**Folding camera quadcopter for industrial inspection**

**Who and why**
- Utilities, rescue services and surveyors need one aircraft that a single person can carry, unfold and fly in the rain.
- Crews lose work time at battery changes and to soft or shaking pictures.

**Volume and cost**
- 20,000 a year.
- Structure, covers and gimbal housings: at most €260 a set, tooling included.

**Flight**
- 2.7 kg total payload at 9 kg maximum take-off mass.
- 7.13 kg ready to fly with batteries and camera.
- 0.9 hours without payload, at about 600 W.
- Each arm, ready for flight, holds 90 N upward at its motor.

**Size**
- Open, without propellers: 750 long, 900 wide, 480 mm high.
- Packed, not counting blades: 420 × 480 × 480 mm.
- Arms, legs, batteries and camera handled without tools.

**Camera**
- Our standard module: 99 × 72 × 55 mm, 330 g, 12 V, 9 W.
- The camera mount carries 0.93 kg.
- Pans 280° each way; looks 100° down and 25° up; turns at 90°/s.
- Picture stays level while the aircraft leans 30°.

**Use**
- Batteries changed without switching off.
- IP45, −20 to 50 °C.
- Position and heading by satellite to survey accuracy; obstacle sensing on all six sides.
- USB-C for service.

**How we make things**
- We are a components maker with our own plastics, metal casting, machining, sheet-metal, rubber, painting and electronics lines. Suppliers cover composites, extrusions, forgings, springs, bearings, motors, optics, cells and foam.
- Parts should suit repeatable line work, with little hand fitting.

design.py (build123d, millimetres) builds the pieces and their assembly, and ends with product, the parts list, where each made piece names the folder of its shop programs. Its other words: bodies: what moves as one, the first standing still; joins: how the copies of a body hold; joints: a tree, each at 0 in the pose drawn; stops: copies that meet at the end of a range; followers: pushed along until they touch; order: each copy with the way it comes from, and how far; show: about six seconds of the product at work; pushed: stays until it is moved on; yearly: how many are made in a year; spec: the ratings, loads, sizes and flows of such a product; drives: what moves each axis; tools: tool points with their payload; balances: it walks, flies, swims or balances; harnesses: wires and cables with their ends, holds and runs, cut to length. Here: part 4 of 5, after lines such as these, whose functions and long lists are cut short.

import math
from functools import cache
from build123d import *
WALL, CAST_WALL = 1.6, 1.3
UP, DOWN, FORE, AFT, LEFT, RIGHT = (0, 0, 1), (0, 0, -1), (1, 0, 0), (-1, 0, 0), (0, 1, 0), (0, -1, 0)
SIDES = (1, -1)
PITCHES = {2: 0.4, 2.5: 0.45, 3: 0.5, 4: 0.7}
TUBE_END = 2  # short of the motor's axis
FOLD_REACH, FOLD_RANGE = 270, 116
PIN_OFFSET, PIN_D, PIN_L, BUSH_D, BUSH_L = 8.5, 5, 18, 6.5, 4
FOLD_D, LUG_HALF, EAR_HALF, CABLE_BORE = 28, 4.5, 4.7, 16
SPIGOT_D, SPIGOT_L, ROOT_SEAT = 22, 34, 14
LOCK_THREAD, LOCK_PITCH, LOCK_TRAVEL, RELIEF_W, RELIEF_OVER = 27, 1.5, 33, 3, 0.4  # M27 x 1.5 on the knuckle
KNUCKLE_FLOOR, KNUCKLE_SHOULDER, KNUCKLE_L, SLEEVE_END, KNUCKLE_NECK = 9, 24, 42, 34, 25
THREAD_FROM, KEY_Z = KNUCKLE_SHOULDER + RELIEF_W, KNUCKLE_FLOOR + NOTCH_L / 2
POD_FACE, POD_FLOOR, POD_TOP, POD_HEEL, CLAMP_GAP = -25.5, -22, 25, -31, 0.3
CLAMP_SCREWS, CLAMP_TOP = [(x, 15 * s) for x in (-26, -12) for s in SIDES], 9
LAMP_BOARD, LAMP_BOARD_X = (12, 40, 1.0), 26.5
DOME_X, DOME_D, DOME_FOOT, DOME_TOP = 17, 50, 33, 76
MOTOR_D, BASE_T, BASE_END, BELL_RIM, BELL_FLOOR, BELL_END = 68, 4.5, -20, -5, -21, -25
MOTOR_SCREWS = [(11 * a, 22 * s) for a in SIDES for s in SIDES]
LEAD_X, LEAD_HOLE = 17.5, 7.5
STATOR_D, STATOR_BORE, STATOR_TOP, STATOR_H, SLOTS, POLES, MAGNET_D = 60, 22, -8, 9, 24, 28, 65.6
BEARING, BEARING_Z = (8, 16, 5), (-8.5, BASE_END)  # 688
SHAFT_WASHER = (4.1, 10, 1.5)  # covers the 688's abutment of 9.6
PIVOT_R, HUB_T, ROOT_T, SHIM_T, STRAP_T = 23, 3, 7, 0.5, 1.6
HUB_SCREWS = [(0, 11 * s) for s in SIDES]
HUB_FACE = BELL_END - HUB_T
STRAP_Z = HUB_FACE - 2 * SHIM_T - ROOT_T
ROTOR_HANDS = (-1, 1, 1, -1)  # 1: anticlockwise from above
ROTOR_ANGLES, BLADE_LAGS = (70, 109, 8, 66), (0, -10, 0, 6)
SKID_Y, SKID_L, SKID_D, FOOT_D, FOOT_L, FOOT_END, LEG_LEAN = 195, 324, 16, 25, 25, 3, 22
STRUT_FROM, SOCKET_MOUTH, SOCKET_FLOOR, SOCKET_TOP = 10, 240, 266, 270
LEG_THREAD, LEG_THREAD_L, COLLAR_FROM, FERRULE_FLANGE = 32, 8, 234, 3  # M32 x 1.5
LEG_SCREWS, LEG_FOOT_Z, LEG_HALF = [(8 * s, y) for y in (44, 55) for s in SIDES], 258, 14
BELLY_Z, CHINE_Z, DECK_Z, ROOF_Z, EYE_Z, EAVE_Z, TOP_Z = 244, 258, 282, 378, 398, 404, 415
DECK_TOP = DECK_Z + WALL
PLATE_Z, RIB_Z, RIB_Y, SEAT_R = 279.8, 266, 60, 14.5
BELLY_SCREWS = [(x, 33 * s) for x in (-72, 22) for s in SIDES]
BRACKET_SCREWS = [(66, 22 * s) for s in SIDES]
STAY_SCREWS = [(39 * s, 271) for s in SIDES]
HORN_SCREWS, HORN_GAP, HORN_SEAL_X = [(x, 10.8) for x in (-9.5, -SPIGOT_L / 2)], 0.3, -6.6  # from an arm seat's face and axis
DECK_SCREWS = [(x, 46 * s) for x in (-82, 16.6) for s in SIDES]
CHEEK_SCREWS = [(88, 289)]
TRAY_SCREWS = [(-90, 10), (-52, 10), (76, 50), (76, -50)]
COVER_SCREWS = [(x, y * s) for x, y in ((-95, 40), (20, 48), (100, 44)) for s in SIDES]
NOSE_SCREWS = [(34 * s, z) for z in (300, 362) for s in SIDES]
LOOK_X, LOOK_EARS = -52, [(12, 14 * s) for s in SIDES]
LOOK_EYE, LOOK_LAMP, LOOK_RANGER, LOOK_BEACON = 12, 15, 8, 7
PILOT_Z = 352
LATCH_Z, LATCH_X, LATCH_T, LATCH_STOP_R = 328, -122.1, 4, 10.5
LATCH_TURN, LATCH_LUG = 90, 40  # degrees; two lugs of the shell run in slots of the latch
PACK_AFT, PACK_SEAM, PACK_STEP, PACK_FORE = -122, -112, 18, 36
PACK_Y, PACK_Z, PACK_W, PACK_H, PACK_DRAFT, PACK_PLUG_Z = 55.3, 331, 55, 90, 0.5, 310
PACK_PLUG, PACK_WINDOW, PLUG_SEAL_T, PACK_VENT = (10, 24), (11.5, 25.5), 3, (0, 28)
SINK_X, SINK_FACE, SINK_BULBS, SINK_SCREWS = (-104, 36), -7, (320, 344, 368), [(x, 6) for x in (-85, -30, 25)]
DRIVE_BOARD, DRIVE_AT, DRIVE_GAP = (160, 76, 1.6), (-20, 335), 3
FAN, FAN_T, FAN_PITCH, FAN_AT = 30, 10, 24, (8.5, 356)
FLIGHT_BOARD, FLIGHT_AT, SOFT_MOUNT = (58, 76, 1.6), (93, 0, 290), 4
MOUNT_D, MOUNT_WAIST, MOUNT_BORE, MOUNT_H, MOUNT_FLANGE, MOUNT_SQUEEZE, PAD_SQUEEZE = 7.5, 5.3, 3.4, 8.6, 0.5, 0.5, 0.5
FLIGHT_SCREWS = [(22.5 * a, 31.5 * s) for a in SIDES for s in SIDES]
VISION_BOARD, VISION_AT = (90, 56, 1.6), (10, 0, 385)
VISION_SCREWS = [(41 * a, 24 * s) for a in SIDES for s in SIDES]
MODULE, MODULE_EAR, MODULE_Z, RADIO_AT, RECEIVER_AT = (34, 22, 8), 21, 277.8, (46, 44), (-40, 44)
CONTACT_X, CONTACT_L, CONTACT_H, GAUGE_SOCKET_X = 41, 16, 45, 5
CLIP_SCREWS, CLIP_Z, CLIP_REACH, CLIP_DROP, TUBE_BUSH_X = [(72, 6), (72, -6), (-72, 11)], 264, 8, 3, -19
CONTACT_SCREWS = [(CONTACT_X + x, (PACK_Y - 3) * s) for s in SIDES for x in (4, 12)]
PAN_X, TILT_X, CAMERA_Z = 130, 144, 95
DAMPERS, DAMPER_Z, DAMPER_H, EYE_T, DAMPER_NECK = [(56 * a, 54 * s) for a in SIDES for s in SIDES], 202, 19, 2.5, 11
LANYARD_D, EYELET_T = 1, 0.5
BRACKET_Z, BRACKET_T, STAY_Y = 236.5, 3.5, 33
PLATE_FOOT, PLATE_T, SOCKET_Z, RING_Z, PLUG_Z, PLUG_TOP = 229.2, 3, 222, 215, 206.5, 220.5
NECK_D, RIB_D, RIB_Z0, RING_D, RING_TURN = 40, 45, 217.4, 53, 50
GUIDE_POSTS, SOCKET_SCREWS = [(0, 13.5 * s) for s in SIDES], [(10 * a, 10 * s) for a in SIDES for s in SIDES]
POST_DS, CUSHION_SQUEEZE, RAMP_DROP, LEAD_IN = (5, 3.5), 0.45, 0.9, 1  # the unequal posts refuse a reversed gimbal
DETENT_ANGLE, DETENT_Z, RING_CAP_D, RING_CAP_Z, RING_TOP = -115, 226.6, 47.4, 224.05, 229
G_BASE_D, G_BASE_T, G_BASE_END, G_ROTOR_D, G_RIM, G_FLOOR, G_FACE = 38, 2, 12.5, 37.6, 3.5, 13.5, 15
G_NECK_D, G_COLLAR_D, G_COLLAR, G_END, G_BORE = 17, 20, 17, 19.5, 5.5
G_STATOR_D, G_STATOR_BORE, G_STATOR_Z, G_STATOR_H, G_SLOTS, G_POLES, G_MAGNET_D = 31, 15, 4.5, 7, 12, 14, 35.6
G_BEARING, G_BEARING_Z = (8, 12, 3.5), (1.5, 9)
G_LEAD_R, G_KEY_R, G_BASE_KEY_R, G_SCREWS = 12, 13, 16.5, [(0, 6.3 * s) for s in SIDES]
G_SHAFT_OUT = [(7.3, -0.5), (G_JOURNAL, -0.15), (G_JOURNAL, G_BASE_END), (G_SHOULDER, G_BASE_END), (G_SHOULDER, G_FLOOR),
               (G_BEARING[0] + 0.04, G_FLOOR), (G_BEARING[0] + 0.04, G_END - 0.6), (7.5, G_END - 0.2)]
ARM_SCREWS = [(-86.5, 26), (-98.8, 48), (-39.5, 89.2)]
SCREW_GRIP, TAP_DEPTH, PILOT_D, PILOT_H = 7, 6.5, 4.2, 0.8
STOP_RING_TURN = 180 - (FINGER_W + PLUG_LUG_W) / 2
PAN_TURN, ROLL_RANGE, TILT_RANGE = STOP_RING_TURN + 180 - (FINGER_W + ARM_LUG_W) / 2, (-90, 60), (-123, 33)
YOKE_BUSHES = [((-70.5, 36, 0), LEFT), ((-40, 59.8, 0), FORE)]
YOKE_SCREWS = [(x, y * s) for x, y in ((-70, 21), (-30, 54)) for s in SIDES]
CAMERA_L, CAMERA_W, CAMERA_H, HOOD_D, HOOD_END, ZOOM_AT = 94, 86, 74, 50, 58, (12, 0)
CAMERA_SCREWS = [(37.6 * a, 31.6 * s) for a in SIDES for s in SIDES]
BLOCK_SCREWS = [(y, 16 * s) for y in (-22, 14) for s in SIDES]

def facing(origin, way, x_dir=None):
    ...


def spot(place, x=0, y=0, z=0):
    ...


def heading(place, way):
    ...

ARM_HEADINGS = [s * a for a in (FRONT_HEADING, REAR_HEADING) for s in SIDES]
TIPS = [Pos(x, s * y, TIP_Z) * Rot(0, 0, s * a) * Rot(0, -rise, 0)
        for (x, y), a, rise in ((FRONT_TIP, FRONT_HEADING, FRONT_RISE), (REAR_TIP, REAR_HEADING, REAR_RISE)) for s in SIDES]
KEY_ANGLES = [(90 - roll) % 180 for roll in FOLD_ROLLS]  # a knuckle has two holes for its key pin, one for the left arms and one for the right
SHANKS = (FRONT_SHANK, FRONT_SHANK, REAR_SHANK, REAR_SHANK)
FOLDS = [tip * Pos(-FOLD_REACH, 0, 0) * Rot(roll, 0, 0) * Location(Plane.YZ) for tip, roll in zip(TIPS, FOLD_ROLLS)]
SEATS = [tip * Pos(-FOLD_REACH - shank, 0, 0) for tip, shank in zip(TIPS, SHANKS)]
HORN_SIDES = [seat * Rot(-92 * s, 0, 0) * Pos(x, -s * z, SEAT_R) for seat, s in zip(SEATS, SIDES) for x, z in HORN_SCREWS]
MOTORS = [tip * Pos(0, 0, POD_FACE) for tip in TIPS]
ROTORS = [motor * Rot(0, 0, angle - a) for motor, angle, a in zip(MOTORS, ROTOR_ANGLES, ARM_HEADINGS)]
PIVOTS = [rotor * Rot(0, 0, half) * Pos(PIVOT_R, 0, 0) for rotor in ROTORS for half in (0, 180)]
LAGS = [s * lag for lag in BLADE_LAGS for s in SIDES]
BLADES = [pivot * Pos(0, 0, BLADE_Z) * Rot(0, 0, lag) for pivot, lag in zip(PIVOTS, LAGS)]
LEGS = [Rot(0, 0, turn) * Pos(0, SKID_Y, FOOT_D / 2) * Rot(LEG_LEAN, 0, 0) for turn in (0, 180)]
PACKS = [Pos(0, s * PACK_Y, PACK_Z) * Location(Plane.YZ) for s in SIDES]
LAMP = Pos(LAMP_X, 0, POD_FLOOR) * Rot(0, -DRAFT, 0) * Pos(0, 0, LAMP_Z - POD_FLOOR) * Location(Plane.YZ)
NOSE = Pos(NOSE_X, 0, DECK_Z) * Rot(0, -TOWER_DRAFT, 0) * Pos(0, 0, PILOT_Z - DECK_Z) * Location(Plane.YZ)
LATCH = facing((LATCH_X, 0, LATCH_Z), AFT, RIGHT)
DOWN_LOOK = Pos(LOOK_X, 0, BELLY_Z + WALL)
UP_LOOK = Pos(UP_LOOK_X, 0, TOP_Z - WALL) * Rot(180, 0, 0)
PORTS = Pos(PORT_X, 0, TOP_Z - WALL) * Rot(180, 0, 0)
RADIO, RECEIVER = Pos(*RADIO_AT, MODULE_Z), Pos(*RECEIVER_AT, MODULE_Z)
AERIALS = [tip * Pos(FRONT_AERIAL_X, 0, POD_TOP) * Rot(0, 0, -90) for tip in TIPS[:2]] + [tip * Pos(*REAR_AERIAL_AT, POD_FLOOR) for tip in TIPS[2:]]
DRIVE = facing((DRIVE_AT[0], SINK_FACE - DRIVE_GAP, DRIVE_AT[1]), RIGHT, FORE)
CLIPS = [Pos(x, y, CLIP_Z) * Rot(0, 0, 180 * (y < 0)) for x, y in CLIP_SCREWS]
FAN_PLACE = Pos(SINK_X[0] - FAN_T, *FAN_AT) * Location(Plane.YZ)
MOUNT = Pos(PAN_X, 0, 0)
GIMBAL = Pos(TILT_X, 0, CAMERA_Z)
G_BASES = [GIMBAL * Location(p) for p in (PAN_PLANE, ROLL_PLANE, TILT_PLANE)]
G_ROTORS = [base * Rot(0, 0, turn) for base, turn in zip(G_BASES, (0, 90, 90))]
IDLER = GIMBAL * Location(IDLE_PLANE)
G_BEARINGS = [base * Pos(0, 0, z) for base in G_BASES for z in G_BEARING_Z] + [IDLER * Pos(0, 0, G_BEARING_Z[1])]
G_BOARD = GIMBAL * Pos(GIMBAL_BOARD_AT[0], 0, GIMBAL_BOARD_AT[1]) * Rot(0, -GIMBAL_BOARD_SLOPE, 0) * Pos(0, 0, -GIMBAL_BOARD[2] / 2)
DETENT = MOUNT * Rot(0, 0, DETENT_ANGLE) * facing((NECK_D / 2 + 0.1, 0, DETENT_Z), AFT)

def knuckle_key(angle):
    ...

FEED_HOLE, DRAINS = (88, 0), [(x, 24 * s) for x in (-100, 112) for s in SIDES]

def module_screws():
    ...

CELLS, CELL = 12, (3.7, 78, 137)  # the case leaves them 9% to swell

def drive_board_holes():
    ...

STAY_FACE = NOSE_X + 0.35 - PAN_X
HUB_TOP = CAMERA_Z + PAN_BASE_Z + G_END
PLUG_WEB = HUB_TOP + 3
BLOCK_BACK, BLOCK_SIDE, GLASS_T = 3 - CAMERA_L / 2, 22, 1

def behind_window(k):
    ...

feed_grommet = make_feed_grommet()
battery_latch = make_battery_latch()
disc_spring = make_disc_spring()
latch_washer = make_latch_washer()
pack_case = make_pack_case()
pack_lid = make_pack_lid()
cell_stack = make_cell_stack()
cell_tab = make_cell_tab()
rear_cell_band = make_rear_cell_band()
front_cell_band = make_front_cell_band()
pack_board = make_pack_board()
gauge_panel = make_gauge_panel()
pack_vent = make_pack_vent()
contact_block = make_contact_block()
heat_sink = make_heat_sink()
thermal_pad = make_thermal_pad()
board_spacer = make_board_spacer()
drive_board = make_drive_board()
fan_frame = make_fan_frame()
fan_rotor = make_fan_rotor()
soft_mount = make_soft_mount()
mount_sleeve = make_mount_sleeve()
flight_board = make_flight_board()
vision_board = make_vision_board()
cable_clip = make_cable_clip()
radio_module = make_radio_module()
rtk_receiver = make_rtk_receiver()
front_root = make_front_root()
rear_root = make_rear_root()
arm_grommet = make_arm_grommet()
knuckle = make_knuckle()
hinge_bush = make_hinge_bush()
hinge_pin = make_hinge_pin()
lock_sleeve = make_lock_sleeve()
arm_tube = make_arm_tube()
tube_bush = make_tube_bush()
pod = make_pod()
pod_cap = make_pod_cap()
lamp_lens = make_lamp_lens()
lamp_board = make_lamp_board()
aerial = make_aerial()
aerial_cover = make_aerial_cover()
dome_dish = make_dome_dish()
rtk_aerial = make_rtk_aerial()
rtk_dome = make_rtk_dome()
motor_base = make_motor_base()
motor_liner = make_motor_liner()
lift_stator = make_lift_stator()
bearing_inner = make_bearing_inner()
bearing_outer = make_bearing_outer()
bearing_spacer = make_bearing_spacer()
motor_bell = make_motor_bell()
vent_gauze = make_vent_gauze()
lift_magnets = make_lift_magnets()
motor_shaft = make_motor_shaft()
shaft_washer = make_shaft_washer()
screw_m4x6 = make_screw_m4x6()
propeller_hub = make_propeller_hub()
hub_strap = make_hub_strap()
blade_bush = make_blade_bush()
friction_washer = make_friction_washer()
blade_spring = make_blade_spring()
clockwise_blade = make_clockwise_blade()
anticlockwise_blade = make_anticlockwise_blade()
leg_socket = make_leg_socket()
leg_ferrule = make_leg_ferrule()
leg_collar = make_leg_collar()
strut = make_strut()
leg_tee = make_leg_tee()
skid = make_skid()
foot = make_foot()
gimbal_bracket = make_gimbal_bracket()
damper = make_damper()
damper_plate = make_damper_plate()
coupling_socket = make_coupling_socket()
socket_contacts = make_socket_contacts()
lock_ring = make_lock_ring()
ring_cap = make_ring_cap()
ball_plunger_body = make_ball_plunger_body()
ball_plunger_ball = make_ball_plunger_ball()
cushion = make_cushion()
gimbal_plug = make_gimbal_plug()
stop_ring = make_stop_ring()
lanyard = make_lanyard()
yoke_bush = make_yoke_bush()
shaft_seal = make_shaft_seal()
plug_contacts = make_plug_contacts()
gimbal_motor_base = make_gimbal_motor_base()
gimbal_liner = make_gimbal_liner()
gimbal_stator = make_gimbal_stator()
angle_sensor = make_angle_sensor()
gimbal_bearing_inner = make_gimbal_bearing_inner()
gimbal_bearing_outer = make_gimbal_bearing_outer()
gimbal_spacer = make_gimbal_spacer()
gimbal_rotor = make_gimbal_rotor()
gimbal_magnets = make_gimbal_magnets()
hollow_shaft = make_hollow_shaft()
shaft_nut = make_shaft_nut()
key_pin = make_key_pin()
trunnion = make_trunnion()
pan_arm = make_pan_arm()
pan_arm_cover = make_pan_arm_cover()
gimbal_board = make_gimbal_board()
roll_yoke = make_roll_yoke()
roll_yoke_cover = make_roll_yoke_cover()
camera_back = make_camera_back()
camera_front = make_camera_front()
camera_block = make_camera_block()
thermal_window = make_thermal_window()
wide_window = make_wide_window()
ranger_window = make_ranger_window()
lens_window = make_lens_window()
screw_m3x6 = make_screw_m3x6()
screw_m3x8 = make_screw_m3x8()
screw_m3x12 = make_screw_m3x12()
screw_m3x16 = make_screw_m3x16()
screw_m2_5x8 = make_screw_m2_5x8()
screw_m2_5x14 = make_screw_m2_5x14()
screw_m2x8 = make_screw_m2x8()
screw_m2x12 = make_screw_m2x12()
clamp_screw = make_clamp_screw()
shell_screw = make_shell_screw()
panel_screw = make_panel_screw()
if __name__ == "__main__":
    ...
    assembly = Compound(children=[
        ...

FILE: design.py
        Pos(*FEED_HOLE, BELLY_Z) * feed_grommet,  # Feed grommet-1
        LATCH * battery_latch,  # Battery latch-1
        LATCH * Pos(0, 0, LATCH_T + 0.25) * disc_spring,  # Disc spring-1
        LATCH * Pos(0, 0, LATCH_T + 0.5) * latch_washer,  # Latch washer-1
        *[pack * pack_case for pack in PACKS],  # Pack case
        *[pack * pack_lid for pack in PACKS],  # Pack lid
        *[pack * cell_stack for pack in PACKS],  # Cell stack
        *[pack * Pos(s * CELL[0] * (CELLS - 1) / 2, 18 * s, PACK_SEAM + 1 + CELL[2]) * cell_tab for pack in PACKS for s in SIDES],  # Cell tab
        *[pack * Pos(0, 0, PACK_SEAM + 3) * rear_cell_band for pack in PACKS],  # Rear cell band
        *[pack * Pos(0, 0, PACK_SEAM + 64) * front_cell_band for pack in PACKS],  # Front cell band
        *[pack * pack_board for pack in PACKS],  # Pack board
        *[pack * gauge_panel for pack in PACKS],  # Gauge panel
        *[pack * Pos(*PACK_VENT, PACK_FORE) * pack_vent for pack in PACKS],  # Pack vent
        *[Pos(CONTACT_X, s * PACK_Y, DECK_Z) * contact_block for s in SIDES],  # Contact block
        Location() * heat_sink,  # Heat sink-1
        DRIVE * Pos(-12, -6, -DRIVE_GAP) * thermal_pad,  # Thermal pad-1
        *[DRIVE * Pos(x, y, -DRIVE_GAP) * board_spacer for x, y in drive_board_holes()],  # Board spacer
        DRIVE * drive_board,  # Drive board-1
        FAN_PLACE * fan_frame,  # Fan frame-1
        FAN_PLACE * fan_rotor,  # Fan rotor-1
        *[Pos(FLIGHT_AT) * Pos(x, y, -SOFT_MOUNT) * soft_mount for x, y in FLIGHT_SCREWS],  # Soft mount
        *[Pos(FLIGHT_AT) * Pos(x, y, -SOFT_MOUNT) * mount_sleeve for x, y in FLIGHT_SCREWS],  # Mount sleeve
        Pos(FLIGHT_AT) * flight_board,  # Flight board-1
        Pos(VISION_AT) * vision_board,  # Vision board-1
        *[place * cable_clip for place in CLIPS],  # Cable clip
        RADIO * radio_module,  # Radio module-1
        RECEIVER * rtk_receiver,  # RTK receiver-1
        *[fold * front_root for fold in FOLDS[:2]],  # Front root
        *[fold * rear_root for fold in FOLDS[2:]],  # Rear root
        *[fold * Pos(0, 0, -shank - SPIGOT_L) * arm_grommet for fold, shank in zip(FOLDS, SHANKS)],  # Arm grommet
        *[fold * knuckle for fold in FOLDS],  # Knuckle
        *[fold * facing((PIN_OFFSET, s * LUG_HALF, 0), (0, -s, 0)) * hinge_bush for fold in FOLDS for s in SIDES],  # Hinge bush
        *[fold * facing((PIN_OFFSET, -PIN_L / 2, 0), LEFT) * hinge_pin for fold in FOLDS],  # Hinge pin
        *[fold * lock_sleeve for fold in FOLDS],  # Lock sleeve
        *[tip * facing((-TUBE_END, 0, 0), AFT, UP) * arm_tube for tip in TIPS],  # Arm tube
        *[tip * facing((TUBE_BUSH_X - 3, 0, 0), FORE) * tube_bush for tip in TIPS],  # Tube bush
        *[tip * pod for tip in TIPS],  # Pod
        *[tip * pod_cap for tip in TIPS],  # Pod cap
        *[tip * LAMP * lamp_lens for tip in TIPS],  # Lamp lens
        *[tip * Pos(LAMP_BOARD_X, 0, POD_FLOOR + LAMP_BOARD[1] / 2) * Location(Plane.YZ) * lamp_board for tip in TIPS],  # Lamp board
        *[place * aerial for place in AERIALS],  # Aerial
        *[tip * Pos(0, 0, POD_TOP) * aerial_cover for tip in TIPS[:2]],  # Aerial cover
        *[tip * Pos(0, 0, POD_TOP) * dome_dish for tip in TIPS[2:]],  # Dome dish
        *[tip * Pos(DOME_X, 0, DOME_FOOT) * rtk_aerial for tip in TIPS[2:]],  # RTK aerial
        *[tip * Pos(DOME_X, 0, DOME_FOOT) * rtk_dome for tip in TIPS[2:]],  # RTK dome
        *[motor * motor_base for motor in MOTORS],  # Motor base
        *[motor * Pos(LEAD_X, 0, -BASE_T) * motor_liner for motor in MOTORS],  # Motor liner
        *[motor * Pos(0, 0, STATOR_TOP - STATOR_H) * lift_stator for motor in MOTORS],  # Lift stator
        *[motor * Pos(0, 0, z) * bearing_inner for motor in MOTORS for z in BEARING_Z],  # Bearing inner
        *[motor * Pos(0, 0, z) * bearing_outer for motor in MOTORS for z in BEARING_Z],  # Bearing outer
        *[rotor * Pos(0, 0, BASE_END + BEARING[2]) * bearing_spacer for rotor in ROTORS],  # Bearing spacer
        *[rotor * motor_bell for rotor in ROTORS],  # Motor bell
        *[rotor * Pos(0, 0, BELL_FLOOR) * vent_gauze for rotor in ROTORS],  # Vent gauze
        *[rotor * Pos(0, 0, STATOR_TOP - STATOR_H - 0.5) * lift_magnets for rotor in ROTORS],  # Lift magnets
        *[rotor * motor_shaft for rotor in ROTORS],  # Motor shaft
        *[rotor * Pos(0, 0, BEARING_Z[0] + BEARING[2]) * shaft_washer for rotor in ROTORS],  # Shaft washer
        *[rotor * Pos(0, 0, BEARING_Z[0] + BEARING[2] + SHAFT_WASHER[2]) * screw_m4x6 for rotor in ROTORS],  # Screw M4x6
        *[rotor * Pos(0, 0, HUB_FACE) * propeller_hub for rotor in ROTORS],  # Propeller hub
        *[rotor * Pos(0, 0, STRAP_Z) * hub_strap for rotor in ROTORS],  # Hub strap
        *[pivot * Pos(0, 0, STRAP_Z) * blade_bush for pivot in PIVOTS],  # Blade bush
        *[pivot * Pos(0, 0, HUB_FACE - SHIM_T) * friction_washer for pivot in PIVOTS],  # Friction washer
        *[pivot * facing((0, 0, STRAP_Z + SHIM_T / 2), DOWN) * blade_spring for pivot in PIVOTS],  # Blade spring
        *[place * clockwise_blade for k, place in enumerate(BLADES) if ROTOR_HANDS[k // 2] < 0],  # Clockwise blade
        *[place * anticlockwise_blade for k, place in enumerate(BLADES) if ROTOR_HANDS[k // 2] > 0],  # Anticlockwise blade
        *[leg * leg_socket for leg in LEGS],  # Leg socket
        *[leg * leg_ferrule for leg in LEGS],  # Leg ferrule
        *[leg * leg_collar for leg in LEGS],  # Leg collar

        *[leg * Pos(0, 0, STRUT_FROM) * strut for leg in LEGS],  # Strut
        *[leg * leg_tee for leg in LEGS],  # Leg tee
        *[leg * facing((FOOT_END - SKID_L / 2, 0, 0), FORE) * skid for leg in LEGS],  # Skid
        *[leg * facing((s * SKID_L / 2, 0, 0), (-s, 0, 0)) * foot for leg in LEGS for s in SIDES],  # Foot
        MOUNT * gimbal_bracket,  # Gimbal bracket-1
        *[MOUNT * Pos(x, y, DAMPER_Z) * damper for x, y in DAMPERS],  # Damper
        MOUNT * damper_plate,  # Damper plate-1
        MOUNT * coupling_socket,  # Coupling socket-1
        MOUNT * socket_contacts,  # Socket contacts-1
        MOUNT * lock_ring,  # Lock ring-1
        MOUNT * ring_cap,  # Ring cap-1
        DETENT * ball_plunger_body,  # Ball plunger body-1
        DETENT * ball_plunger_ball,  # Ball plunger ball-1
        MOUNT * Pos(0, 0, PLUG_TOP - CUSHION_SQUEEZE) * cushion,  # Cushion-1
        MOUNT * gimbal_plug,  # Gimbal plug-1
        *[GIMBAL * facing(at, way) * Pos(0, 0, -3) * yoke_bush for at, way in YOKE_BUSHES],  # Yoke bush
        G_BASES[2] * Pos(0, 0, G_END) * shaft_seal,  # Shaft seal-1
        MOUNT * stop_ring,  # Stop ring-1
        MOUNT * lanyard,  # Lanyard-1
        MOUNT * plug_contacts,  # Plug contacts-1
        *[base * gimbal_motor_base for base in G_BASES],  # Gimbal motor base
        *[base * facing((G_LEAD_R, 0, G_BASE_T), DOWN) * gimbal_liner for base in G_BASES],  # Gimbal liner
        *[base * Pos(0, 0, G_STATOR_Z) * gimbal_stator for base in G_BASES],  # Gimbal stator
        *[base * Rot(0, 0, 90) * Pos(0, 0, G_BASE_T) * angle_sensor for base in G_BASES],  # Angle sensor
        *[place * gimbal_bearing_inner for place in G_BEARINGS],  # Gimbal bearing inner
        *[place * gimbal_bearing_outer for place in G_BEARINGS],  # Gimbal bearing outer
        *[base * Pos(0, 0, G_BEARING_Z[0] + G_BEARING[2]) * gimbal_spacer for base in G_BASES],  # Gimbal spacer
        *[rotor * gimbal_rotor for rotor in G_ROTORS],  # Gimbal rotor
        *[rotor * Pos(0, 0, G_STATOR_Z - 0.5) * gimbal_magnets for rotor in G_ROTORS],  # Gimbal magnets
        *[rotor * hollow_shaft for rotor in G_ROTORS],  # Hollow shaft
        *[rotor * Pos(0, 0, G_SHAFT_OUT[0][1]) * shaft_nut for rotor in G_ROTORS],  # Shaft nut
        *[base * Pos(-G_BASE_KEY_R, 0, -2) * key_pin for base in G_BASES],  # Key pin
        *[rotor * Pos(G_KEY_R, 0, G_FLOOR) * key_pin for rotor in G_ROTORS[1:]],  # Key pin
        *[fold * knuckle_key(angle) * key_pin for fold, angle in zip(FOLDS, KEY_ANGLES)],  # Key pin
        IDLER * trunnion,  # Trunnion-1
        GIMBAL * pan_arm,  # Pan arm-1
        GIMBAL * pan_arm_cover,  # Pan arm cover-1
        G_BOARD * gimbal_board,  # Gimbal board-1
        GIMBAL * roll_yoke,  # Roll yoke-1
        GIMBAL * roll_yoke_cover,  # Roll yoke cover-1
        GIMBAL * camera_back,  # Camera back-1
        GIMBAL * camera_front,  # Camera front-1
        GIMBAL * camera_block,  # Camera block-1
        behind_window(0) * thermal_window,  # Thermal window-1
        behind_window(1) * wide_window,  # Wide window-1
        behind_window(2) * ranger_window,  # Ranger window-1
        GIMBAL * facing((HOOD_END - CAST_WALL, *ZOOM_AT), AFT) * lens_window,  # Lens window-1
        *[rotor * facing((x, y, HUB_FACE), DOWN) * screw_m3x6 for rotor in ROTORS for x, y in HUB_SCREWS],  # Screw M3x6
        *[seat * Pos(-SPIGOT_L / 2, 0, ROOT_SEAT) * screw_m3x6 for seat in SEATS],  # Screw M3x6
        *[place * facing((0, 0, -1.6), DOWN) * screw_m3x6 for place in CLIPS],  # Screw M3x6
        *[facing((x, y, PLATE_Z), DOWN) * screw_m3x6 for x, y in SINK_SCREWS],  # Screw M3x6
        *[tip * Pos(x, y, POD_FLOOR) * screw_m3x8 for tip in TIPS for x, y in MOTOR_SCREWS],  # Screw M3x8
        *[facing((x, y, PLATE_Z), DOWN) * screw_m3x8 for x, y in CONTACT_SCREWS],  # Screw M3x8
        *[facing((x, y, BELLY_Z), DOWN) * screw_m3x8 for x, y in BELLY_SCREWS],  # Screw M3x8
        *[Pos(x, y, DECK_TOP) * screw_m3x8 for x, y in DECK_SCREWS],  # Screw M3x8
        *[facing((x, 70.95 * s, z), (0, s, 0)) * screw_m3x8 for x, z in CHEEK_SCREWS for s in SIDES],  # Screw M3x8
        *[facing((x, s * y, LEG_FOOT_Z), DOWN) * screw_m3x12 for s in SIDES for x, y in LEG_SCREWS],  # Screw M3x12
        *[MOUNT * facing((STAY_FACE + 3, y, z), FORE) * screw_m3x12 for y, z in STAY_SCREWS],  # Screw M3x12
        *[pivot * facing((0, 0, STRAP_Z - STRAP_T), DOWN) * screw_m3x16 for pivot in PIVOTS],  # Screw M3x16
        *[facing((x, y, BRACKET_Z - EYELET_T * (y < 0)), DOWN) * screw_m3x16 for x, y in BRACKET_SCREWS],  # Screw M3x16
        *[DRIVE * Pos(x, y, DRIVE_BOARD[2]) * screw_m2_5x8 for x, y in drive_board_holes()],  # Screw M2.5x8
        *[facing((x, y, MODULE_Z - 5.6), DOWN) * screw_m2_5x8 for x, y in module_screws()],  # Screw M2.5x8
        *[Pos(FLIGHT_AT) * Pos(x, y, MOUNT_H + MOUNT_FLANGE - SOFT_MOUNT) * screw_m2_5x14 for x, y in FLIGHT_SCREWS],  # Screw M2.5x14
        *[FAN_PLACE * facing((-FAN_PITCH / 2, s * FAN_PITCH / 2, 0), DOWN) * screw_m2_5x14 for s in SIDES],  # Screw M2.5x14
        *[MOUNT * Pos(x, y, PLUG_WEB) * screw_m2x8 for x, y in G_SCREWS],  # Screw M2x8
        *[GIMBAL * facing((x, -SCREW_GRIP, z), RIGHT) * screw_m2x12 for x, z in ARM_SCREWS],  # Screw M2x12
        *[GIMBAL * Pos(x, y, SCREW_GRIP) * screw_m2x12 for x, y in YOKE_SCREWS],  # Screw M2x12
        *[GIMBAL * facing((-SCREW_GRIP, y, z), AFT) * screw_m2x12 for y, z in CAMERA_SCREWS],  # Screw M2x12
        *[GIMBAL * facing((-CAMERA_L / 2, y, z), AFT) * screw_m2_5x8 for y, z in BLOCK_SCREWS],  # Screw M2.5x8
        *[MOUNT * Pos(x, y, PLATE_FOOT + PLATE_T + EYELET_T * (x < 0 and y < 0)) * screw_m2_5x8 for x, y in SOCKET_SCREWS],  # Screw M2.5x8
        *[side * Pos(0, 0, HORN_GAP + WALL) * screw_m2_5x8 for side in HORN_SIDES],  # Screw M2.5x8
        *[tip * Pos(x, y, CLAMP_TOP) * clamp_screw for tip in TIPS for x, y in CLAMP_SCREWS],  # Clamp screw
        *[Pos(x, y, ROOF_Z + WALL) * shell_screw for x, y in TRAY_SCREWS],  # Shell screw
        *[Pos(x, y, EAVE_Z + WALL) * shell_screw for x, y in COVER_SCREWS],  # Shell screw
        LATCH * Pos(0, 0, LATCH_T + 1.5) * shell_screw,  # Shell screw-11
        *[NOSE * Pos(y, z - PILOT_Z, 1.8) * panel_screw for y, z in NOSE_SCREWS],  # Panel screw
        *[Pos(VISION_AT) * Pos(x, y, VISION_BOARD[2]) * panel_screw for x, y in VISION_SCREWS],  # Panel screw
        *[place * Pos(x, y, 7.5) * panel_screw for place in (DOWN_LOOK, UP_LOOK, PORTS) for x, y in LOOK_EARS],  # Panel screw
    ])


# ---------------------------------------------------------------- product

CORNERS = ("front left", "front right", "rear left", "rear right")
FLANKS = ("left", "right")
BLADE_NAMES = [f"{'Anticlockwise' if ROTOR_HANDS[k // 2] > 0 else 'Clockwise'} blade-{k % 2 + 2 * (k // 4) + 1}" for k in range(8)]
BLADE_JOINTS = [f"{corner} blade {n}" for corner in CORNERS for n in "AB"]
GLASSES = ["Lens window-1", "Thermal window-1", "Wide window-1", "Ranger window-1"]
ROOT_NAMES = ["Front root-1", "Front root-2", "Rear root-1", "Rear root-2"]
BLADE_LEAD, BLADE_TRAIL = 116, 96  # until a blade meets the hub
# before an arm is folded, each hub is turned across its arm and the blades are laid side by side
STOWED = {**{f"{corner} rotor": arm + 90 - angle for corner, arm, angle in zip(CORNERS, ARM_HEADINGS, ROTOR_ANGLES)},
          **{joint: -90 * s - lag for joint, s, lag in zip(BLADE_JOINTS, SIDES * 4, LAGS)}}


def copies(name, first, last=None):
    return [f"{name}-{n}" for n in range(first, (last or first) + 1)]


def of(k, *names, each=1):
    """The copies of these pieces that belong to arm, leg, pack or motor k."""
    return [copy for name in names for copy in copies(name, k * each + 1, (k + 1) * each)]


def made(material, finish, *names):
    return {name: {"folder": name.lower().replace(" ", "_"), "material": material, "finish": finish} for name in names}


def bought(what, material, finish, grams, **more):
    return {"bought": what, "material": material, "finish": finish, "grams": grams, **more}


def thread(d, start, way, length, male=False, pitch=None):
    return {"male": male, "d": d, "pitch": pitch or PITCHES[d], "from": list(start), "to": list(Vector(start) + Vector(way) * length)}


def put(names, way=None, travel=40, place=Location()):
    step = {"put": [names] if isinstance(names, str) else names}
    return {**step, "from": heading(place, way), "travel": travel} if way else step


def group(name, steps, way, travel, place=Location()):
    return [{"group": name, "steps": steps}, put(f"@{name}", way, travel, place)]


SHELL, NYLON, PAINT, CARBON = "#2b2e32 plastic", "#1e2023 plastic", "#24272a paint", "#232426 plastic"
LIFT_MOTOR = "brushless outrunner motor 6009 kit, wound stator and magnet ring, 24 slots 28 poles, 115 KV, 52.8 V 750 W"
GIMBAL_MOTOR = "brushless gimbal motor 3107 kit, wound stator with Hall angle sensors and magnet ring, 8.3 ohm, 12 V 6 W"
PACK = "lithium polymer battery 12S 52.8 V 5935 mAh 274 Wh with protection board, output switch, SMBus gauge, thermistor, heater and plug"
FAN_UNIT, PLUNGER, SMALL_BEARING = "axial fan 30 x 30 x 10, 12 V, 7 m3/h", "ball plunger M3 x 7, slot, steel, heavy spring, 5 to 7 N", "ball bearing MR128-ZZ 8 x 12 x 3.5"

pieces = {
    **made("PC-ABS", SHELL, "Belly shell", "Upper shell", "Nose panel", "Roof tray", "Top cover", "Aerial cover", "Dome dish", "RTK dome"),
    **made("PC-ABS V0", "#23272d plastic", "Pack case", "Pack lid"),
    **made("PA6-GF30", NYLON, "Pod", "Pod cap", "Lock sleeve", "Clockwise blade", "Anticlockwise blade", "Leg ferrule", "Leg collar", "Leg tee",
           "Battery latch", "Gimbal bracket", "Damper plate", "Lock ring", "Ring cap"),
    **made("acetal (POM)", "black plastic", "Stop ring"),
    **made("PC", "#d8261c plastic", "Lamp lens"),
    **made("aluminium A380", PAINT, "Frame", "Front root", "Rear root", "Knuckle", "Leg socket", "Motor base", "Motor bell", "Propeller hub", "Hub strap",
           "Coupling socket", "Gimbal plug", "Gimbal motor base", "Gimbal rotor", "Pan arm", "Pan arm cover", "Roll yoke", "Roll yoke cover",
           "Camera front", "Camera back"),
    **made("aluminium 6063-T6", "black anodised aluminium", "Heat sink"),
    **made("stainless steel 303", "stainless steel", "Motor shaft", "Hollow shaft"),
    **made("aluminium 7075-T6", "aluminium", "Trunnion"),
    **made("rubber EPDM", "black rubber", "Foot", "Arm grommet"),
    **made("silicone", "black rubber", "Damper", "Port cap", "Cushion"),
    # the boards are lacquered against damp after test; the gimbal's is potted too, with its plugs and windings
    **made("FR4", "green plastic", "Drive board", "Flight board", "Vision board", "Lamp board", "Gimbal board"),
    "Arm tube": bought("roll-wrapped carbon fibre tube 22 x 20, cut to 259 and slotted at both ends", "carbon fibre", CARBON, 27),
    "Strut": bought("roll-wrapped carbon fibre tube 22 x 20, cut to 251.7 and slotted at both ends", "carbon fibre", CARBON, 26),
    "Skid": bought("roll-wrapped carbon fibre tube 16 x 14, cut to 318", "carbon fibre", CARBON, 24),
    "Hinge pin": bought("pin 5 x 18 with one knurled end", "stainless steel", "stainless steel", 2.8),
    "Key pin": bought("grooved pin 2 x 4, DIN 1473", "stainless steel", "stainless steel", 0.1),
    "Hinge bush": bought("tolerance ring 5 x 6.5 x 4 for friction hinges, slips at 0.5 N m", "spring steel", "stainless steel", 0.2),
    "Blade bush": bought("spacer sleeve 3.1 x 8 x 8, anodised aluminium", "aluminium", "black anodised aluminium", 0.9),
    "Friction washer": bought("PTFE washer 8.1 x 14 x 0.5", "PTFE", "black plastic", 0.1),
    "Blade spring": bought("disc spring 14 x 8.2 x 0.25, 0.75 high, 70 N at 0.5", "spring steel", "blackened steel", 0.2, flexible=True),
    "Lift stator": bought(LIFT_MOTOR, "electrical steel and copper", "copper", 122),
    "Lift magnets": bought(LIFT_MOTOR, "neodymium on steel", "nickel", 34),
    "Bearing inner": {"bought": "BEARING 688"},
    "Bearing outer": {"bought": "BEARING 688"},
    "Bearing spacer": bought("spacer sleeve 8.1 x 10.4 x 6.5, ground to length", "stainless steel", "stainless steel", 1.7),
    "Shaft washer": bought("hardened precision washer 4.1 x 10 x 1.5", "hardened steel", "blackened steel", 0.77),
    "Gimbal stator": bought(GIMBAL_MOTOR, "electrical steel and copper", "copper", 24),
    "Angle sensor": bought(GIMBAL_MOTOR, "polyimide", "#b5651d plastic", 0.1),
    "Gimbal magnets": bought(GIMBAL_MOTOR, "neodymium on steel", "nickel", 11),
    "Gimbal bearing inner": bought(SMALL_BEARING, "bearing steel", "steel", 0.5),
    "Gimbal bearing outer": bought(SMALL_BEARING, "bearing steel", "steel", 0.6),
    "Gimbal spacer": bought("spacer sleeve 8.05 x 9 x 4, ground to length", "stainless steel", "stainless steel", 0.4),
    "Shaft nut": bought("slotted round nut M8 x 0.5, 10 x 2", "stainless steel", "stainless steel", 0.4, threads=[thread(8, (0, 0, 0), UP, 2, pitch=0.5)]),
    "Ball plunger body": bought(PLUNGER, "mild steel", "blackened steel", 0.29, threads=[thread(3, (0, 0, -7), UP, 7, True)]),
    "Ball plunger ball": bought(PLUNGER, "hardened steel", "hardened steel", 0.014),
    "Plug contacts": bought("contact pad block with moulded-in lead, 7 ways, 5 A", "LCP and gold-plated brass", "black plastic", 1.5),
    "Socket contacts": bought("spring-pin contact block, 7 ways, 5 A", "LCP and gold-plated brass", "black plastic", 4),
    "Camera block": bought("camera module: zoom, wide-angle, thermal and laser range finder, 12 V 9 W", "aluminium and glass", "#10141c plastic", 330,
                           threads=[thread(2.5, (BLOCK_BACK, *p), FORE, 7) for p in BLOCK_SCREWS]),
    "Lens window": bought("coated glass disc 45 x 1", "glass", "clear", 4),
    "Thermal window": bought("coated germanium window 20 x 1", "germanium", "#2a2433 plastic", 1.7),
    "Wide window": bought("coated glass disc 12 x 1", "glass", "clear", 0.3),
    "Ranger window": bought("coated glass disc 19 x 1", "glass", "clear", 0.7),
    "Rear cell band": bought("self-adhesive flame-retardant foam tape 20 x 4, 260 long", "polyurethane foam", "grey rubber", 2.6),
    "Front cell band": bought("self-adhesive flame-retardant foam tape 20 x 3.2, 260 long", "polyurethane foam", "grey rubber", 2.1),
    "Cell stack": bought(PACK, "lithium pouch cells", "aluminium", 1215),
    "Cell tab": bought(PACK, "nickel-plated copper", "nickel", 0.8),
    "Pack board": bought(PACK, "FR4", "black plastic", 45),
    "Gauge panel": bought(PACK, "FR4", "dark grey plastic", 2),
    "Contact block": bought("battery socket with two-way hot-swap switch, wake and SMBus contacts and 30 A slow fuse, 80 V", "PBT and gold-plated copper",
                            "black plastic", 22, threads=[thread(3, (x, 3 * s, 0), UP, 7) for x in (4, 12) for s in SIDES]),
    "Side sensor bar": bought("stereo camera module, base 118, with infrared ranger, 5 V 0.8 W", "aluminium and glass", "#0c0e14 plastic", 20),
    "End sensor bar": bought("stereo camera module, base 64, with infrared ranger, 5 V 0.8 W", "aluminium and glass", "#0c0e14 plastic", 14),
    "Vertical sensor unit": bought("stereo camera module, base 52, with infrared ranger, LED lamp and beacon, 5 V 3 W", "aluminium and glass", "#0c0e14 plastic", 32),
    "Pilot camera": bought("camera module 960p, 145 degrees, 5 V 1 W", "aluminium and glass", "#0c0e14 plastic", 10),
    "Port unit": bought("sealed panel module: two-pole push button and two USB-C sockets, 5 V", "PBT", "#3a3d42 plastic", 11),
    "Radio module": bought("radio link module 2.4 and 5.8 GHz, four aerials, 12 V 4 W", "aluminium", "aluminium", 18),
    "RTK receiver": bought("dual-aerial RTK receiver module, 5 V 1 W", "aluminium", "aluminium", 16),
    "Aerial": bought("dipole aerial 2.4 and 5.8 GHz, 38 x 8", "FR4", "green plastic", 1.5),
    "RTK aerial": bought("helical GNSS aerial 30 x 32", "FR4", "#b5651d plastic", 16),
    "Fan frame": bought(FAN_UNIT, "pbt, glass-filled", "black plastic", 5),
    "Fan rotor": bought(FAN_UNIT, "pbt, glass-filled", "dark grey plastic", 3),
    "Roof gasket": bought("self-adhesive closed-cell foam strip 1.4 x 1.5, 820 long", "EPDM foam", "black rubber", 0.3),
    "Intake mesh": bought("self-adhesive water-repellent vent mesh 56 x 38", "polyester", "black plastic", 0.2),
    "Exhaust mesh": bought("self-adhesive water-repellent vent mesh 42 x 32", "polyester", "black plastic", 0.1),
    "Vent gauze": bought("gauze ring 12 x 56 x 0.3, wire 0.15, openings 0.5", "stainless steel", "stainless steel", 1),
    **{f"{use} seal": bought(f"O-ring {barrel - 1.5} x 1", "silicone rubber", "black rubber", 0.03)
       for use, barrel in (("Eye", LOOK_EYE), ("Lamp", LOOK_LAMP), ("Ranger", LOOK_RANGER), ("Beacon", LOOK_BEACON))},
    "Thermal pad": bought("thermal putty pad 112 x 24 x 3.5, 3 W/m K", "silicone", "grey rubber", 23),
    "Board spacer": bought("spacer sleeve 2.7 x 5 x 3, nylon", "PA6", "white plastic", 0.05),
    "Soft mount": bought("silicone damping grommet 7.5 x 9, bore 3.4, for a hole of 5.3 in 1.6, 30 Shore A", "silicone", "blue rubber", 0.33),
    "Mount sleeve": bought("flanged grommet sleeve 2.6 x 3.4 x 8.6, flange 7.5", "brass", "brass", 0.44),
    "Hull seal": bought("self-adhesive closed-cell foam strip 1.6 x 1.5, 1300 long", "EPDM foam", "black rubber", 0.5),
    "Plug seal": bought("self-adhesive die-cut foam gasket 17 x 31 x 3", "EPDM foam", "black rubber", 0.12),
    "Pack vent": bought("self-adhesive vent membrane 12 on polyester, bursts at 0.3 bar", "polyester", "white plastic", 0.03),
    "Feed grommet": bought("rubber grommet, bore 4, for a hole of 8 in 1.6", "rubber", "black rubber", 0.3),
    "Yoke bush": bought("slit cable bush 12.6 x 6, bore 3.1", "rubber", "black rubber", 0.8),
    "Shaft seal": bought("self-adhesive slit sealing washer 19 x 3, bore 2.1", "silicone rubber", "black rubber", 0.9),
    "Lanyard": bought("wire rope lanyard 1 x 60 with two eyelets M3, 400 N", "stainless steel", "stainless steel", 0.7),
    "Motor liner": bought("flanged insulating bush 6.5 x 7.7 x 4.5", "silicone rubber", "black rubber", 0.1),
    "Gimbal liner": bought("flanged insulating bush 3.5 x 4.2 x 2", "silicone rubber", "black rubber", 0.01),
    "Tube bush": bought("slit cable bush 20.5 x 6, bore 5.8", "rubber", "black rubber", 2),
    "Cable clip": bought("P-clip for cable 6, screw M3, nylon", "PA6", "black plastic", 0.25),
    "Disc spring": bought("disc spring 15 x 8.4 x 0.25, 0.75 high, 60 N at 0.5", "spring steel", "blackened steel", 0.3, flexible=True),
    "Latch washer": bought("large washer 3.2 x 15 x 1, stainless", "stainless steel", "blackened steel", 1.3),
    # every machine screw has a patch of thread locker; only those of the motors are listed as joins
    **{f"Screw {size}": {"bought": f"ISO7380 {size}", "finish": "blackened steel"}
       for size in ("M3x6", "M3x8", "M3x12", "M3x16", "M4x6", "M2.5x8", "M2.5x14")},
    **{f"Screw {size}": {"bought": f"ISO4762 {size}", "finish": "blackened steel"} for size in ("M2x8", "M2x12")},
    **{f"{use} screw": {"bought": f"TAPPING {size}", "finish": "blackened steel"} for use, size in (("Clamp", "2.9x16"), ("Shell", "2.9x9.5"), ("Panel", "2.2x6.5"))},
}
for name, male in (("Knuckle", True), ("Lock sleeve", False)):
    pieces[name]["threads"] = [thread(LOCK_THREAD, (0, 0, THREAD_FROM), UP, SLEEVE_END - THREAD_FROM, male, LOCK_PITCH)]
for name, male in (("Leg socket", True), ("Leg collar", False)):
    pieces[name]["threads"] = [thread(LEG_THREAD, (0, 0, SOCKET_MOUTH), UP, LEG_THREAD_L, male, LOCK_PITCH)]


def stator_side(k):
    return of(k, "Gimbal motor base", "Gimbal liner", "Gimbal stator", "Angle sensor", "Key pin") + of(k, "Gimbal bearing outer", each=2)


def rotor_side(k):
    return of(k, "Gimbal rotor", "Gimbal magnets", "Hollow shaft", "Gimbal spacer", "Shaft nut") + of(k, "Gimbal bearing inner", each=2) + of(k + 2, "Key pin") * (k > 0)


bodies = {
    "frame": ["Frame-1"],
    "latch": ["Battery latch-1"],
    "fan": ["Fan rotor-1"],
    "lock ring": ["Lock ring-1", "Ring cap-1", "Ball plunger body-1"],
    "detent ball": ["Ball plunger ball-1"],
    "gimbal plug": ["Gimbal plug-1", "Plug contacts-1", *copies("Screw M2x8", 1, 2), *rotor_side(0)],
    "stop ring": ["Stop ring-1"],
    "pan arm": ["Pan arm-1", "Pan arm cover-1", "Gimbal board-1", *copies("Screw M2x12", 1, 3), *stator_side(0), *stator_side(1)],
    "yoke": ["Roll yoke-1", "Roll yoke cover-1", *copies("Yoke bush", 1, 2), "Gimbal bearing outer-7", *copies("Screw M2x12", 4, 7), *rotor_side(1), *stator_side(2)],
    "camera": ["Camera back-1", "Camera front-1", "Camera block-1", *GLASSES, "Shaft seal-1", "Trunnion-1", "Gimbal bearing inner-7",
               *copies("Screw M2x12", 8, 11), *copies("Screw M2.5x8", 10, 13), *rotor_side(2)],
}
joints = [
    {"name": "latch", "type": "hinge", "on": "frame", "moves": "latch", "at": spot(LATCH, 0, 0, 2), "axis": AFT, "range": [0, LATCH_TURN],
     "holds_by": ["Disc spring-1", "Battery latch-1"]},
    {"name": "fan", "type": "hinge", "on": "frame", "moves": "fan", "at": spot(FAN_PLACE), "axis": FORE},
    {"name": "lock ring", "type": "hinge", "on": "frame", "moves": "lock ring", "at": [PAN_X, 0, DETENT_Z], "axis": UP, "range": [0, RING_TURN],
     "holds_by": ["Ball plunger ball-1", "Coupling socket-1"]},
    {"name": "detent", "type": "slide", "on": "lock ring", "moves": "detent ball", "at": spot(DETENT), "axis": heading(DETENT, DOWN), "range": [0, 0.4]},
    {"name": "gimbal release", "type": "slide", "on": "frame", "moves": "gimbal plug", "at": [PAN_X, 0, PLUG_TOP], "axis": DOWN, "range": [0, 20],
     "comes_out": True, "after": {"lock ring": RING_TURN}, "holds_by": ["Lock ring-1", "Gimbal plug-1"]},
    {"name": "stop ring", "type": "hinge", "on": "gimbal plug", "moves": "stop ring", "at": [PAN_X, 0, HUB_TOP - 1], "axis": UP,
     "range": [-STOP_RING_TURN, STOP_RING_TURN]},
    # at power-up each axis finds its zero at a stop, and counts the Hall sensors' periods from there
    {"name": "pan", "type": "hinge", "on": "gimbal plug", "moves": "pan arm", "at": spot(G_BASES[0], 0, 0, 7), "axis": UP, "range": [-PAN_TURN, PAN_TURN]},
    {"name": "roll", "type": "hinge", "on": "pan arm", "moves": "yoke", "at": spot(G_BASES[1], 0, 0, 7), "axis": FORE, "range": list(ROLL_RANGE)},
    {"name": "tilt", "type": "hinge", "on": "yoke", "moves": "camera", "at": spot(GIMBAL), "axis": RIGHT, "range": list(TILT_RANGE)},
]
# 0.1 N m at 0.85 A and 6 W; the peak takes 1.3 A and 10.8 of the 12 V
drives = [{"joint": joint, "by": of(k, "Gimbal stator", "Gimbal magnets")[::1 if k else -1], "rated": 0.1, "peak": 0.15, "speed": 90, "brake": False}
          for k, joint in enumerate(("pan", "roll", "tilt"))]
stops = [{"joint": joint, "at": at, "between": pair} for joint, ends, *pair in (
    ("latch", (0, LATCH_TURN), "Battery latch-1", "Upper shell-1"), ("lock ring", (0, RING_TURN), "Ring cap-1", "Coupling socket-1"),
    ("stop ring", (-STOP_RING_TURN, STOP_RING_TURN), "Stop ring-1", "Gimbal plug-1"), ("pan", (-PAN_TURN, PAN_TURN), "Stop ring-1", "Gimbal plug-1"),
    ("roll", ROLL_RANGE[:1], "Roll yoke cover-1", "Pan arm cover-1"), ("roll", ROLL_RANGE[1:], "Roll yoke cover-1", "Pan arm-1"),
    ("tilt", TILT_RANGE[:1], "Camera back-1", "Roll yoke cover-1"), ("tilt", TILT_RANGE[1:], "Camera front-1", "Roll yoke-1")) for at in ends]
joins = [["Pilot camera-1", "Nose panel-1", "glue"], ["Thermal pad-1", "Heat sink-1", "glue"], ["Cushion-1", "Coupling socket-1", "glue"],
         ["Gimbal board-1", "Pan arm-1", "glue"], ["Plug contacts-1", "Gimbal plug-1", "glue"],
         ["Gimbal bearing inner-7", "Trunnion-1", "glue"], ["Ring cap-1", "Lock ring-1", "weld"], ["Feed grommet-1", "Belly shell-1", "snap"],
         ["Gimbal bearing outer-7", "Roll yoke-1", "glue"], ["Shaft seal-1", "Gimbal rotor-3", "glue"],
         # the gimbal's motors are bonded in their seats, and its half shells close on a bead of sealant
         ["Gimbal motor base-1", "Pan arm-1", "glue"], ["Gimbal motor base-2", "Pan arm-1", "glue"], ["Gimbal motor base-3", "Roll yoke-1", "glue"],
         ["Gimbal rotor-2", "Roll yoke-1", "glue"], ["Gimbal rotor-3", "Camera back-1", "glue"], ["Trunnion-1", "Camera back-1", "glue"],
         ["Pan arm cover-1", "Pan arm-1", "glue"], ["Roll yoke cover-1", "Roll yoke-1", "glue"], ["Camera front-1", "Camera back-1", "glue"],
         *[[bush, "Roll yoke-1", "glue"] for bush in copies("Yoke bush", 1, 2)],
         *[[bar, "Roof tray-1", "glue"] for bar in of(0, "Side sensor bar", "End sensor bar", each=2)],
         ["Roof gasket-1", "Roof tray-1", "glue"], ["Hull seal-1", "Belly shell-1", "glue"], ["Intake mesh-1", "Nose panel-1", "glue"],
         *[[mesh, "Upper shell-1", "glue"] for mesh in of(0, "Exhaust mesh", "Plug seal", each=2)], *[[glass, "Camera front-1", "glue"] for glass in GLASSES],
         *[[cap, "Top cover-1", "press"] for cap in copies("Port cap", 1, 2)], *[[mount, "Flight board-1", "snap"] for mount in copies("Soft mount", 1, 4)],
         *[[ball, plate, "snap"] for ball in copies("Damper", 1, 4) for plate in ("Gimbal bracket-1", "Damper plate-1")]]
for k in range(3):
    joins += [[*of(k, "Gimbal stator", "Gimbal motor base"), "glue"], [*of(k, "Angle sensor", "Gimbal motor base"), "glue"],
              [*of(k, "Gimbal magnets", "Gimbal rotor"), "glue"], [*of(k, "Hollow shaft", "Gimbal rotor"), "press"],
              [*of(k, "Key pin", "Gimbal motor base"), "press"], [*of(k, "Gimbal liner", "Gimbal motor base"), "press"],
              [*of(k, "Shaft nut", "Hollow shaft"), "glue"],  # thread locker keeps the bearings' preload
              *[[*of(k + 2, "Key pin"), *of(k, "Gimbal rotor"), "press"]] * (k > 0),
              *[[outer, *of(k, "Gimbal motor base"), "glue"] for outer in of(k, "Gimbal bearing outer", each=2)]]

for k, (corner, fold, motor) in enumerate(zip(CORNERS, FOLDS, MOTORS)):
    arm, sleeve, rotor = (f"{corner} {part}" for part in ("arm", "sleeve", "rotor"))
    crown = of(k, "Aerial cover") if k < 2 else of(k - 2, "Dome dish", "RTK aerial", "RTK dome")
    bodies[arm] = [*of(k, "Knuckle", "Arm tube", "Tube bush", "Pod", "Pod cap", "Lamp lens", "Lamp board", "Aerial"), *crown,
                   *of(k, "Motor base", "Motor liner", "Lift stator"), *of(k + 5, "Key pin"), *of(k, "Hinge bush", "Bearing outer", each=2),
                   *of(k, "Screw M3x8", "Clamp screw", each=4)]
    bodies[sleeve] = of(k, "Lock sleeve")
    bodies[rotor] = [*of(k, "Motor bell", "Vent gauze", "Lift magnets", "Motor shaft", "Bearing spacer", "Shaft washer", "Screw M4x6", "Propeller hub", "Hub strap"),
                     *of(k, "Bearing inner", "Blade bush", "Friction washer", "Blade spring", "Screw M3x6", "Screw M3x16", each=2)]
    unscrewed = 360 * LOCK_TRAVEL / LOCK_PITCH
    joints += [{"name": f"{corner} fold", "type": "hinge", "on": "frame", "moves": arm, "at": spot(fold, PIN_OFFSET), "axis": heading(fold, LEFT),
                "range": [0, FOLD_RANGE], "holds_by": [*of(k, "Lock sleeve"), ROOT_NAMES[k]], "after": {sleeve: unscrewed, **STOWED}},
               # the sleeve leaves its thread after five turns and slides the rest of the way, captive on the tube
               {"name": sleeve, "type": "screw", "on": arm, "moves": sleeve, "at": spot(fold), "axis": heading(fold, UP), "pitch": LOCK_PITCH,
                "range": [0, unscrewed], "comes_out": True},
               {"name": rotor, "type": "hinge", "on": arm, "moves": rotor, "at": spot(motor, 0, 0, -12), "axis": heading(motor, UP)}]
    stops += [{"joint": f"{corner} fold", "at": at, "between": [*of(k, "Knuckle"), ROOT_NAMES[k]]} for at in (0, FOLD_RANGE)]
    # a rotor lifts 19 N at 3000 rpm and 0.53 N m, and 42 N at 4500 rpm and 1.2 N m
    drives.append({"joint": rotor, "by": of(k, "Lift stator", "Lift magnets"), "rated": 0.7, "peak": 1.4, "speed": 4500 * 6, "brake": False})
    for n in (2 * k, 2 * k + 1):
        bodies[BLADE_JOINTS[n]] = [BLADE_NAMES[n]]
        joints.append({"name": BLADE_JOINTS[n], "type": "hinge", "on": rotor, "moves": BLADE_JOINTS[n], "at": spot(BLADES[n]), "axis": heading(motor, UP),
                       "range": sorted(ROTOR_HANDS[k] * end - LAGS[n] for end in (BLADE_LEAD, -BLADE_TRAIL)),
                       "holds_by": [f"Blade spring-{n + 1}", BLADE_NAMES[n]]})
    joins += [[ROOT_NAMES[k], "Frame-1", "glue"], [*of(k, "Hinge pin"), ROOT_NAMES[k], "press"], [*of(k, "Arm grommet"), ROOT_NAMES[k], "press"],
              [*of(k, "Arm tube", "Knuckle"), "glue"], [*of(k, "Arm tube", "Pod"), "glue"], [*of(k, "Tube bush", "Arm tube"), "press"],
              [*of(k + 5, "Key pin"), *of(k, "Knuckle"), "press"], [*of(k, "Pod cap", "Pod"), "glue"],  # sealant fills the pod's seam
              [*of(k, "Lamp lens", "Pod cap"), "glue"], [*of(k, "Lamp board", "Pod"), "glue"], [*of(k, "Aerial", "Pod cap" if k < 2 else "Pod"), "glue"],
              [crown[0], *of(k, "Pod cap"), "glue"], *[[part, crown[0], "glue"] for part in crown[1:]],
              [*of(k, "Lift stator", "Motor base"), "glue"], [*of(k, "Lift magnets", "Motor bell"), "glue"], [*of(k, "Vent gauze", "Motor bell"), "glue"], [*of(k, "Motor shaft", "Motor bell"), "press"],
              [*of(k, "Motor liner", "Motor base"), "press"], [*of(k, "Screw M4x6", "Motor shaft"), "glue"],
              *[[screw, *of(k, tapped), "glue"] for size, each, tapped in (("M3x8", 4, "Motor base"), ("M3x6", 2, "Motor bell"), ("M3x16", 2, "Propeller hub"))
                for screw in of(k, f"Screw {size}", each=each)],
              *[[bush, *of(k, "Knuckle"), "press"] for bush in of(k, "Hinge bush", each=2)],
              *[[outer, *of(k, "Motor base"), "press"] for outer in of(k, "Bearing outer", each=2)]]

for k, (flank, place) in enumerate(zip(FLANKS, LEGS)):
    pack, leg, collar = (f"{flank} {part}" for part in ("pack", "leg", "collar"))
    bodies[pack] = of(k, "Pack case", "Pack lid", "Cell stack", "Rear cell band", "Front cell band", "Pack board", "Gauge panel", "Pack vent") + of(k, "Cell tab", each=2)
    bodies[leg] = of(k, "Strut", "Leg ferrule", "Leg tee", "Skid") + of(k, "Foot", each=2)
    bodies[collar] = of(k, "Leg collar")
    unscrewed = 360 * LOCK_TRAVEL / LOCK_PITCH
    joints += [{"name": pack, "type": "slide", "on": "frame", "moves": pack, "at": spot(PACKS[k]), "axis": AFT, "range": [0, 180], "comes_out": True,
                "after": {"latch": LATCH_TURN}, "holds_by": ["Battery latch-1", *of(k, "Pack lid")]},
               # this one leaves its thread after six turns and slides down the strut
               {"name": collar, "type": "screw", "on": "frame", "moves": collar, "at": spot(place, 0, 0, SOCKET_MOUTH), "axis": heading(place, DOWN),
                "pitch": LOCK_PITCH, "range": [0, unscrewed], "comes_out": True},
               {"name": leg, "type": "slide", "on": "frame", "moves": leg, "at": spot(place, 0, 0, SOCKET_MOUTH), "axis": heading(place, DOWN),
                "range": [0, 30], "comes_out": True, "lifted": True, "after": {collar: unscrewed}, "holds_by": of(k, "Leg collar", "Leg ferrule")}]
    joins += [[*of(k, "Pack lid", "Pack case"), "weld"], [*of(k, "Cell stack", "Pack lid"), "glue"], [*of(k, "Strut", "Leg ferrule"), "glue"],
              [*of(k, "Pack board", "Pack case"), "glue"],  # the plug is potted in its window
              [*of(k, "Pack vent", "Pack case"), "glue"], [*of(k, "Gauge panel", "Pack lid"), "glue"], [*of(k, "Gauge panel", "Pack board"), "solder"],
              *[[band, *of(k, "Cell stack"), "glue"] for band in of(k, "Rear cell band", "Front cell band")],
              *[[tab, *of(k, "Pack board"), "solder"] for tab in of(k, "Cell tab", each=2)],
              [*of(k, "Strut", "Leg tee"), "glue"], [*of(k, "Skid", "Leg tee"), "glue"], *[[foot, *of(k, "Skid"), "press"] for foot in of(k, "Foot", each=2)]]


def arm_steps(k):
    fold, tip, corner = FOLDS[k], TIPS[k], CORNERS[k]
    motor = [put(of(k, "Motor base")), put(of(2 * k, "Bearing inner", "Bearing outer"), UP, 25, tip), put(of(k, "Bearing spacer", "Motor liner"), DOWN, 25, tip),
             put(of(2 * k + 1, "Bearing inner", "Bearing outer"), DOWN, 25, tip), put(of(k, "Lift stator"), DOWN, 25, tip),
             *group(f"{corner} bell", [put(of(k, "Motor bell")), put(of(k, "Vent gauze"), UP, 25, tip), put(of(k, "Lift magnets", "Motor shaft"), UP, 25, tip)], DOWN, 30, tip),
             put(of(k, "Shaft washer"), UP, 10, tip), put(of(k, "Screw M4x6"), UP, 15, tip)]
    knuckle = [put(of(k, "Knuckle")), put(of(2 * k, "Hinge bush"), LEFT, 20, fold), put(of(2 * k + 1, "Hinge bush"), RIGHT, 20, fold),
               put(of(k + 5, "Key pin"), DOWN, 10, fold * knuckle_key(KEY_ANGLES[k])), put(of(k, "Arm tube"), UP, 40, fold), put(of(k, "Tube bush"), UP, 30, fold)]
    steps = [put(ROOT_NAMES[k]), *group(f"{corner} tube", knuckle, UP, 20, fold), put(of(k, "Hinge pin"), LEFT, 30, fold),
             put(of(k, "Lock sleeve"), UP, 300, fold), put(of(k, "Pod"), DOWN, 30, tip), *group(f"{corner} motor", motor, DOWN, 30, tip),
             put(of(k, "Screw M3x8", each=4), UP, 40, tip), put(of(k, "Lamp board") + of(k, "Aerial") * (k > 1), UP, 40, tip),
             put(of(k, "Arm grommet"), DOWN, 10, fold)]
    return [*group(f"{corner} arm", steps, UP, 50, fold), put(of(k + 8, "Screw M3x6"), UP, 20, tip)]


def pod_steps(k):
    tip = TIPS[k]
    crown = of(k, "Aerial", "Aerial cover") if k < 2 else of(k - 2, "Dome dish", "RTK aerial", "RTK dome")
    return [put(of(k, "Pod cap"), UP, 50, tip), put(of(k, "Clamp screw", each=4), UP, 30, tip), put(of(k, "Lamp lens"), UP, 10, tip * LAMP),
            *[put(part, UP, 50, tip) for part in crown]]

def propeller_steps(k):
    layers = (of(k, "Propeller hub"), of(k, "Screw M3x6", each=2), of(k, "Blade bush", each=2), of(k, "Friction washer", each=2),
              BLADE_NAMES[2 * k:2 * k + 2], of(k, "Blade spring", each=2), of(k, "Hub strap"), of(k, "Screw M3x16", each=2))
    return [put(layer, DOWN, 30, TIPS[k]) for layer in layers]


def leg_steps(k):
    leg = LEGS[k]
    steps = [put(of(k, "Leg tee")), put(of(k, "Skid"), FORE, 190, leg), put(of(2 * k, "Foot"), FORE, 30, leg), put(of(2 * k + 1, "Foot"), AFT, 30, leg),
             put(of(k, "Strut"), UP, 40, leg), put(of(k, "Leg collar"), UP, 40, leg), put(of(k, "Leg ferrule"), UP, 40, leg)]
    return group(f"{FLANKS[k]} leg", steps, DOWN, 40, leg)


def pack_steps(k):
    cells = [put(of(k, "Cell stack", "Pack board", "Gauge panel") + of(k, "Cell tab", each=2)),
             {**put(of(k, "Rear cell band", "Front cell band")), "in_place": "wound"}]
    steps = [put(of(k, "Pack case")), put(of(k, "Pack vent"), FORE, 10), *group(f"{FLANKS[k]} cells", cells, AFT, 170), put(of(k, "Pack lid"), AFT, 20)]
    return group(f"{FLANKS[k]} pack", steps, AFT, 190)


def look_steps(k, way, travel):
    seals = of(k, "Eye seal", "Ranger seal", each=2) + of(k, "Lamp seal", "Beacon seal")
    return group(f"sensor unit {k + 1}", [put(of(k, "Vertical sensor unit")), put(seals, DOWN, 10, (DOWN_LOOK, UP_LOOK)[k])], way, travel)
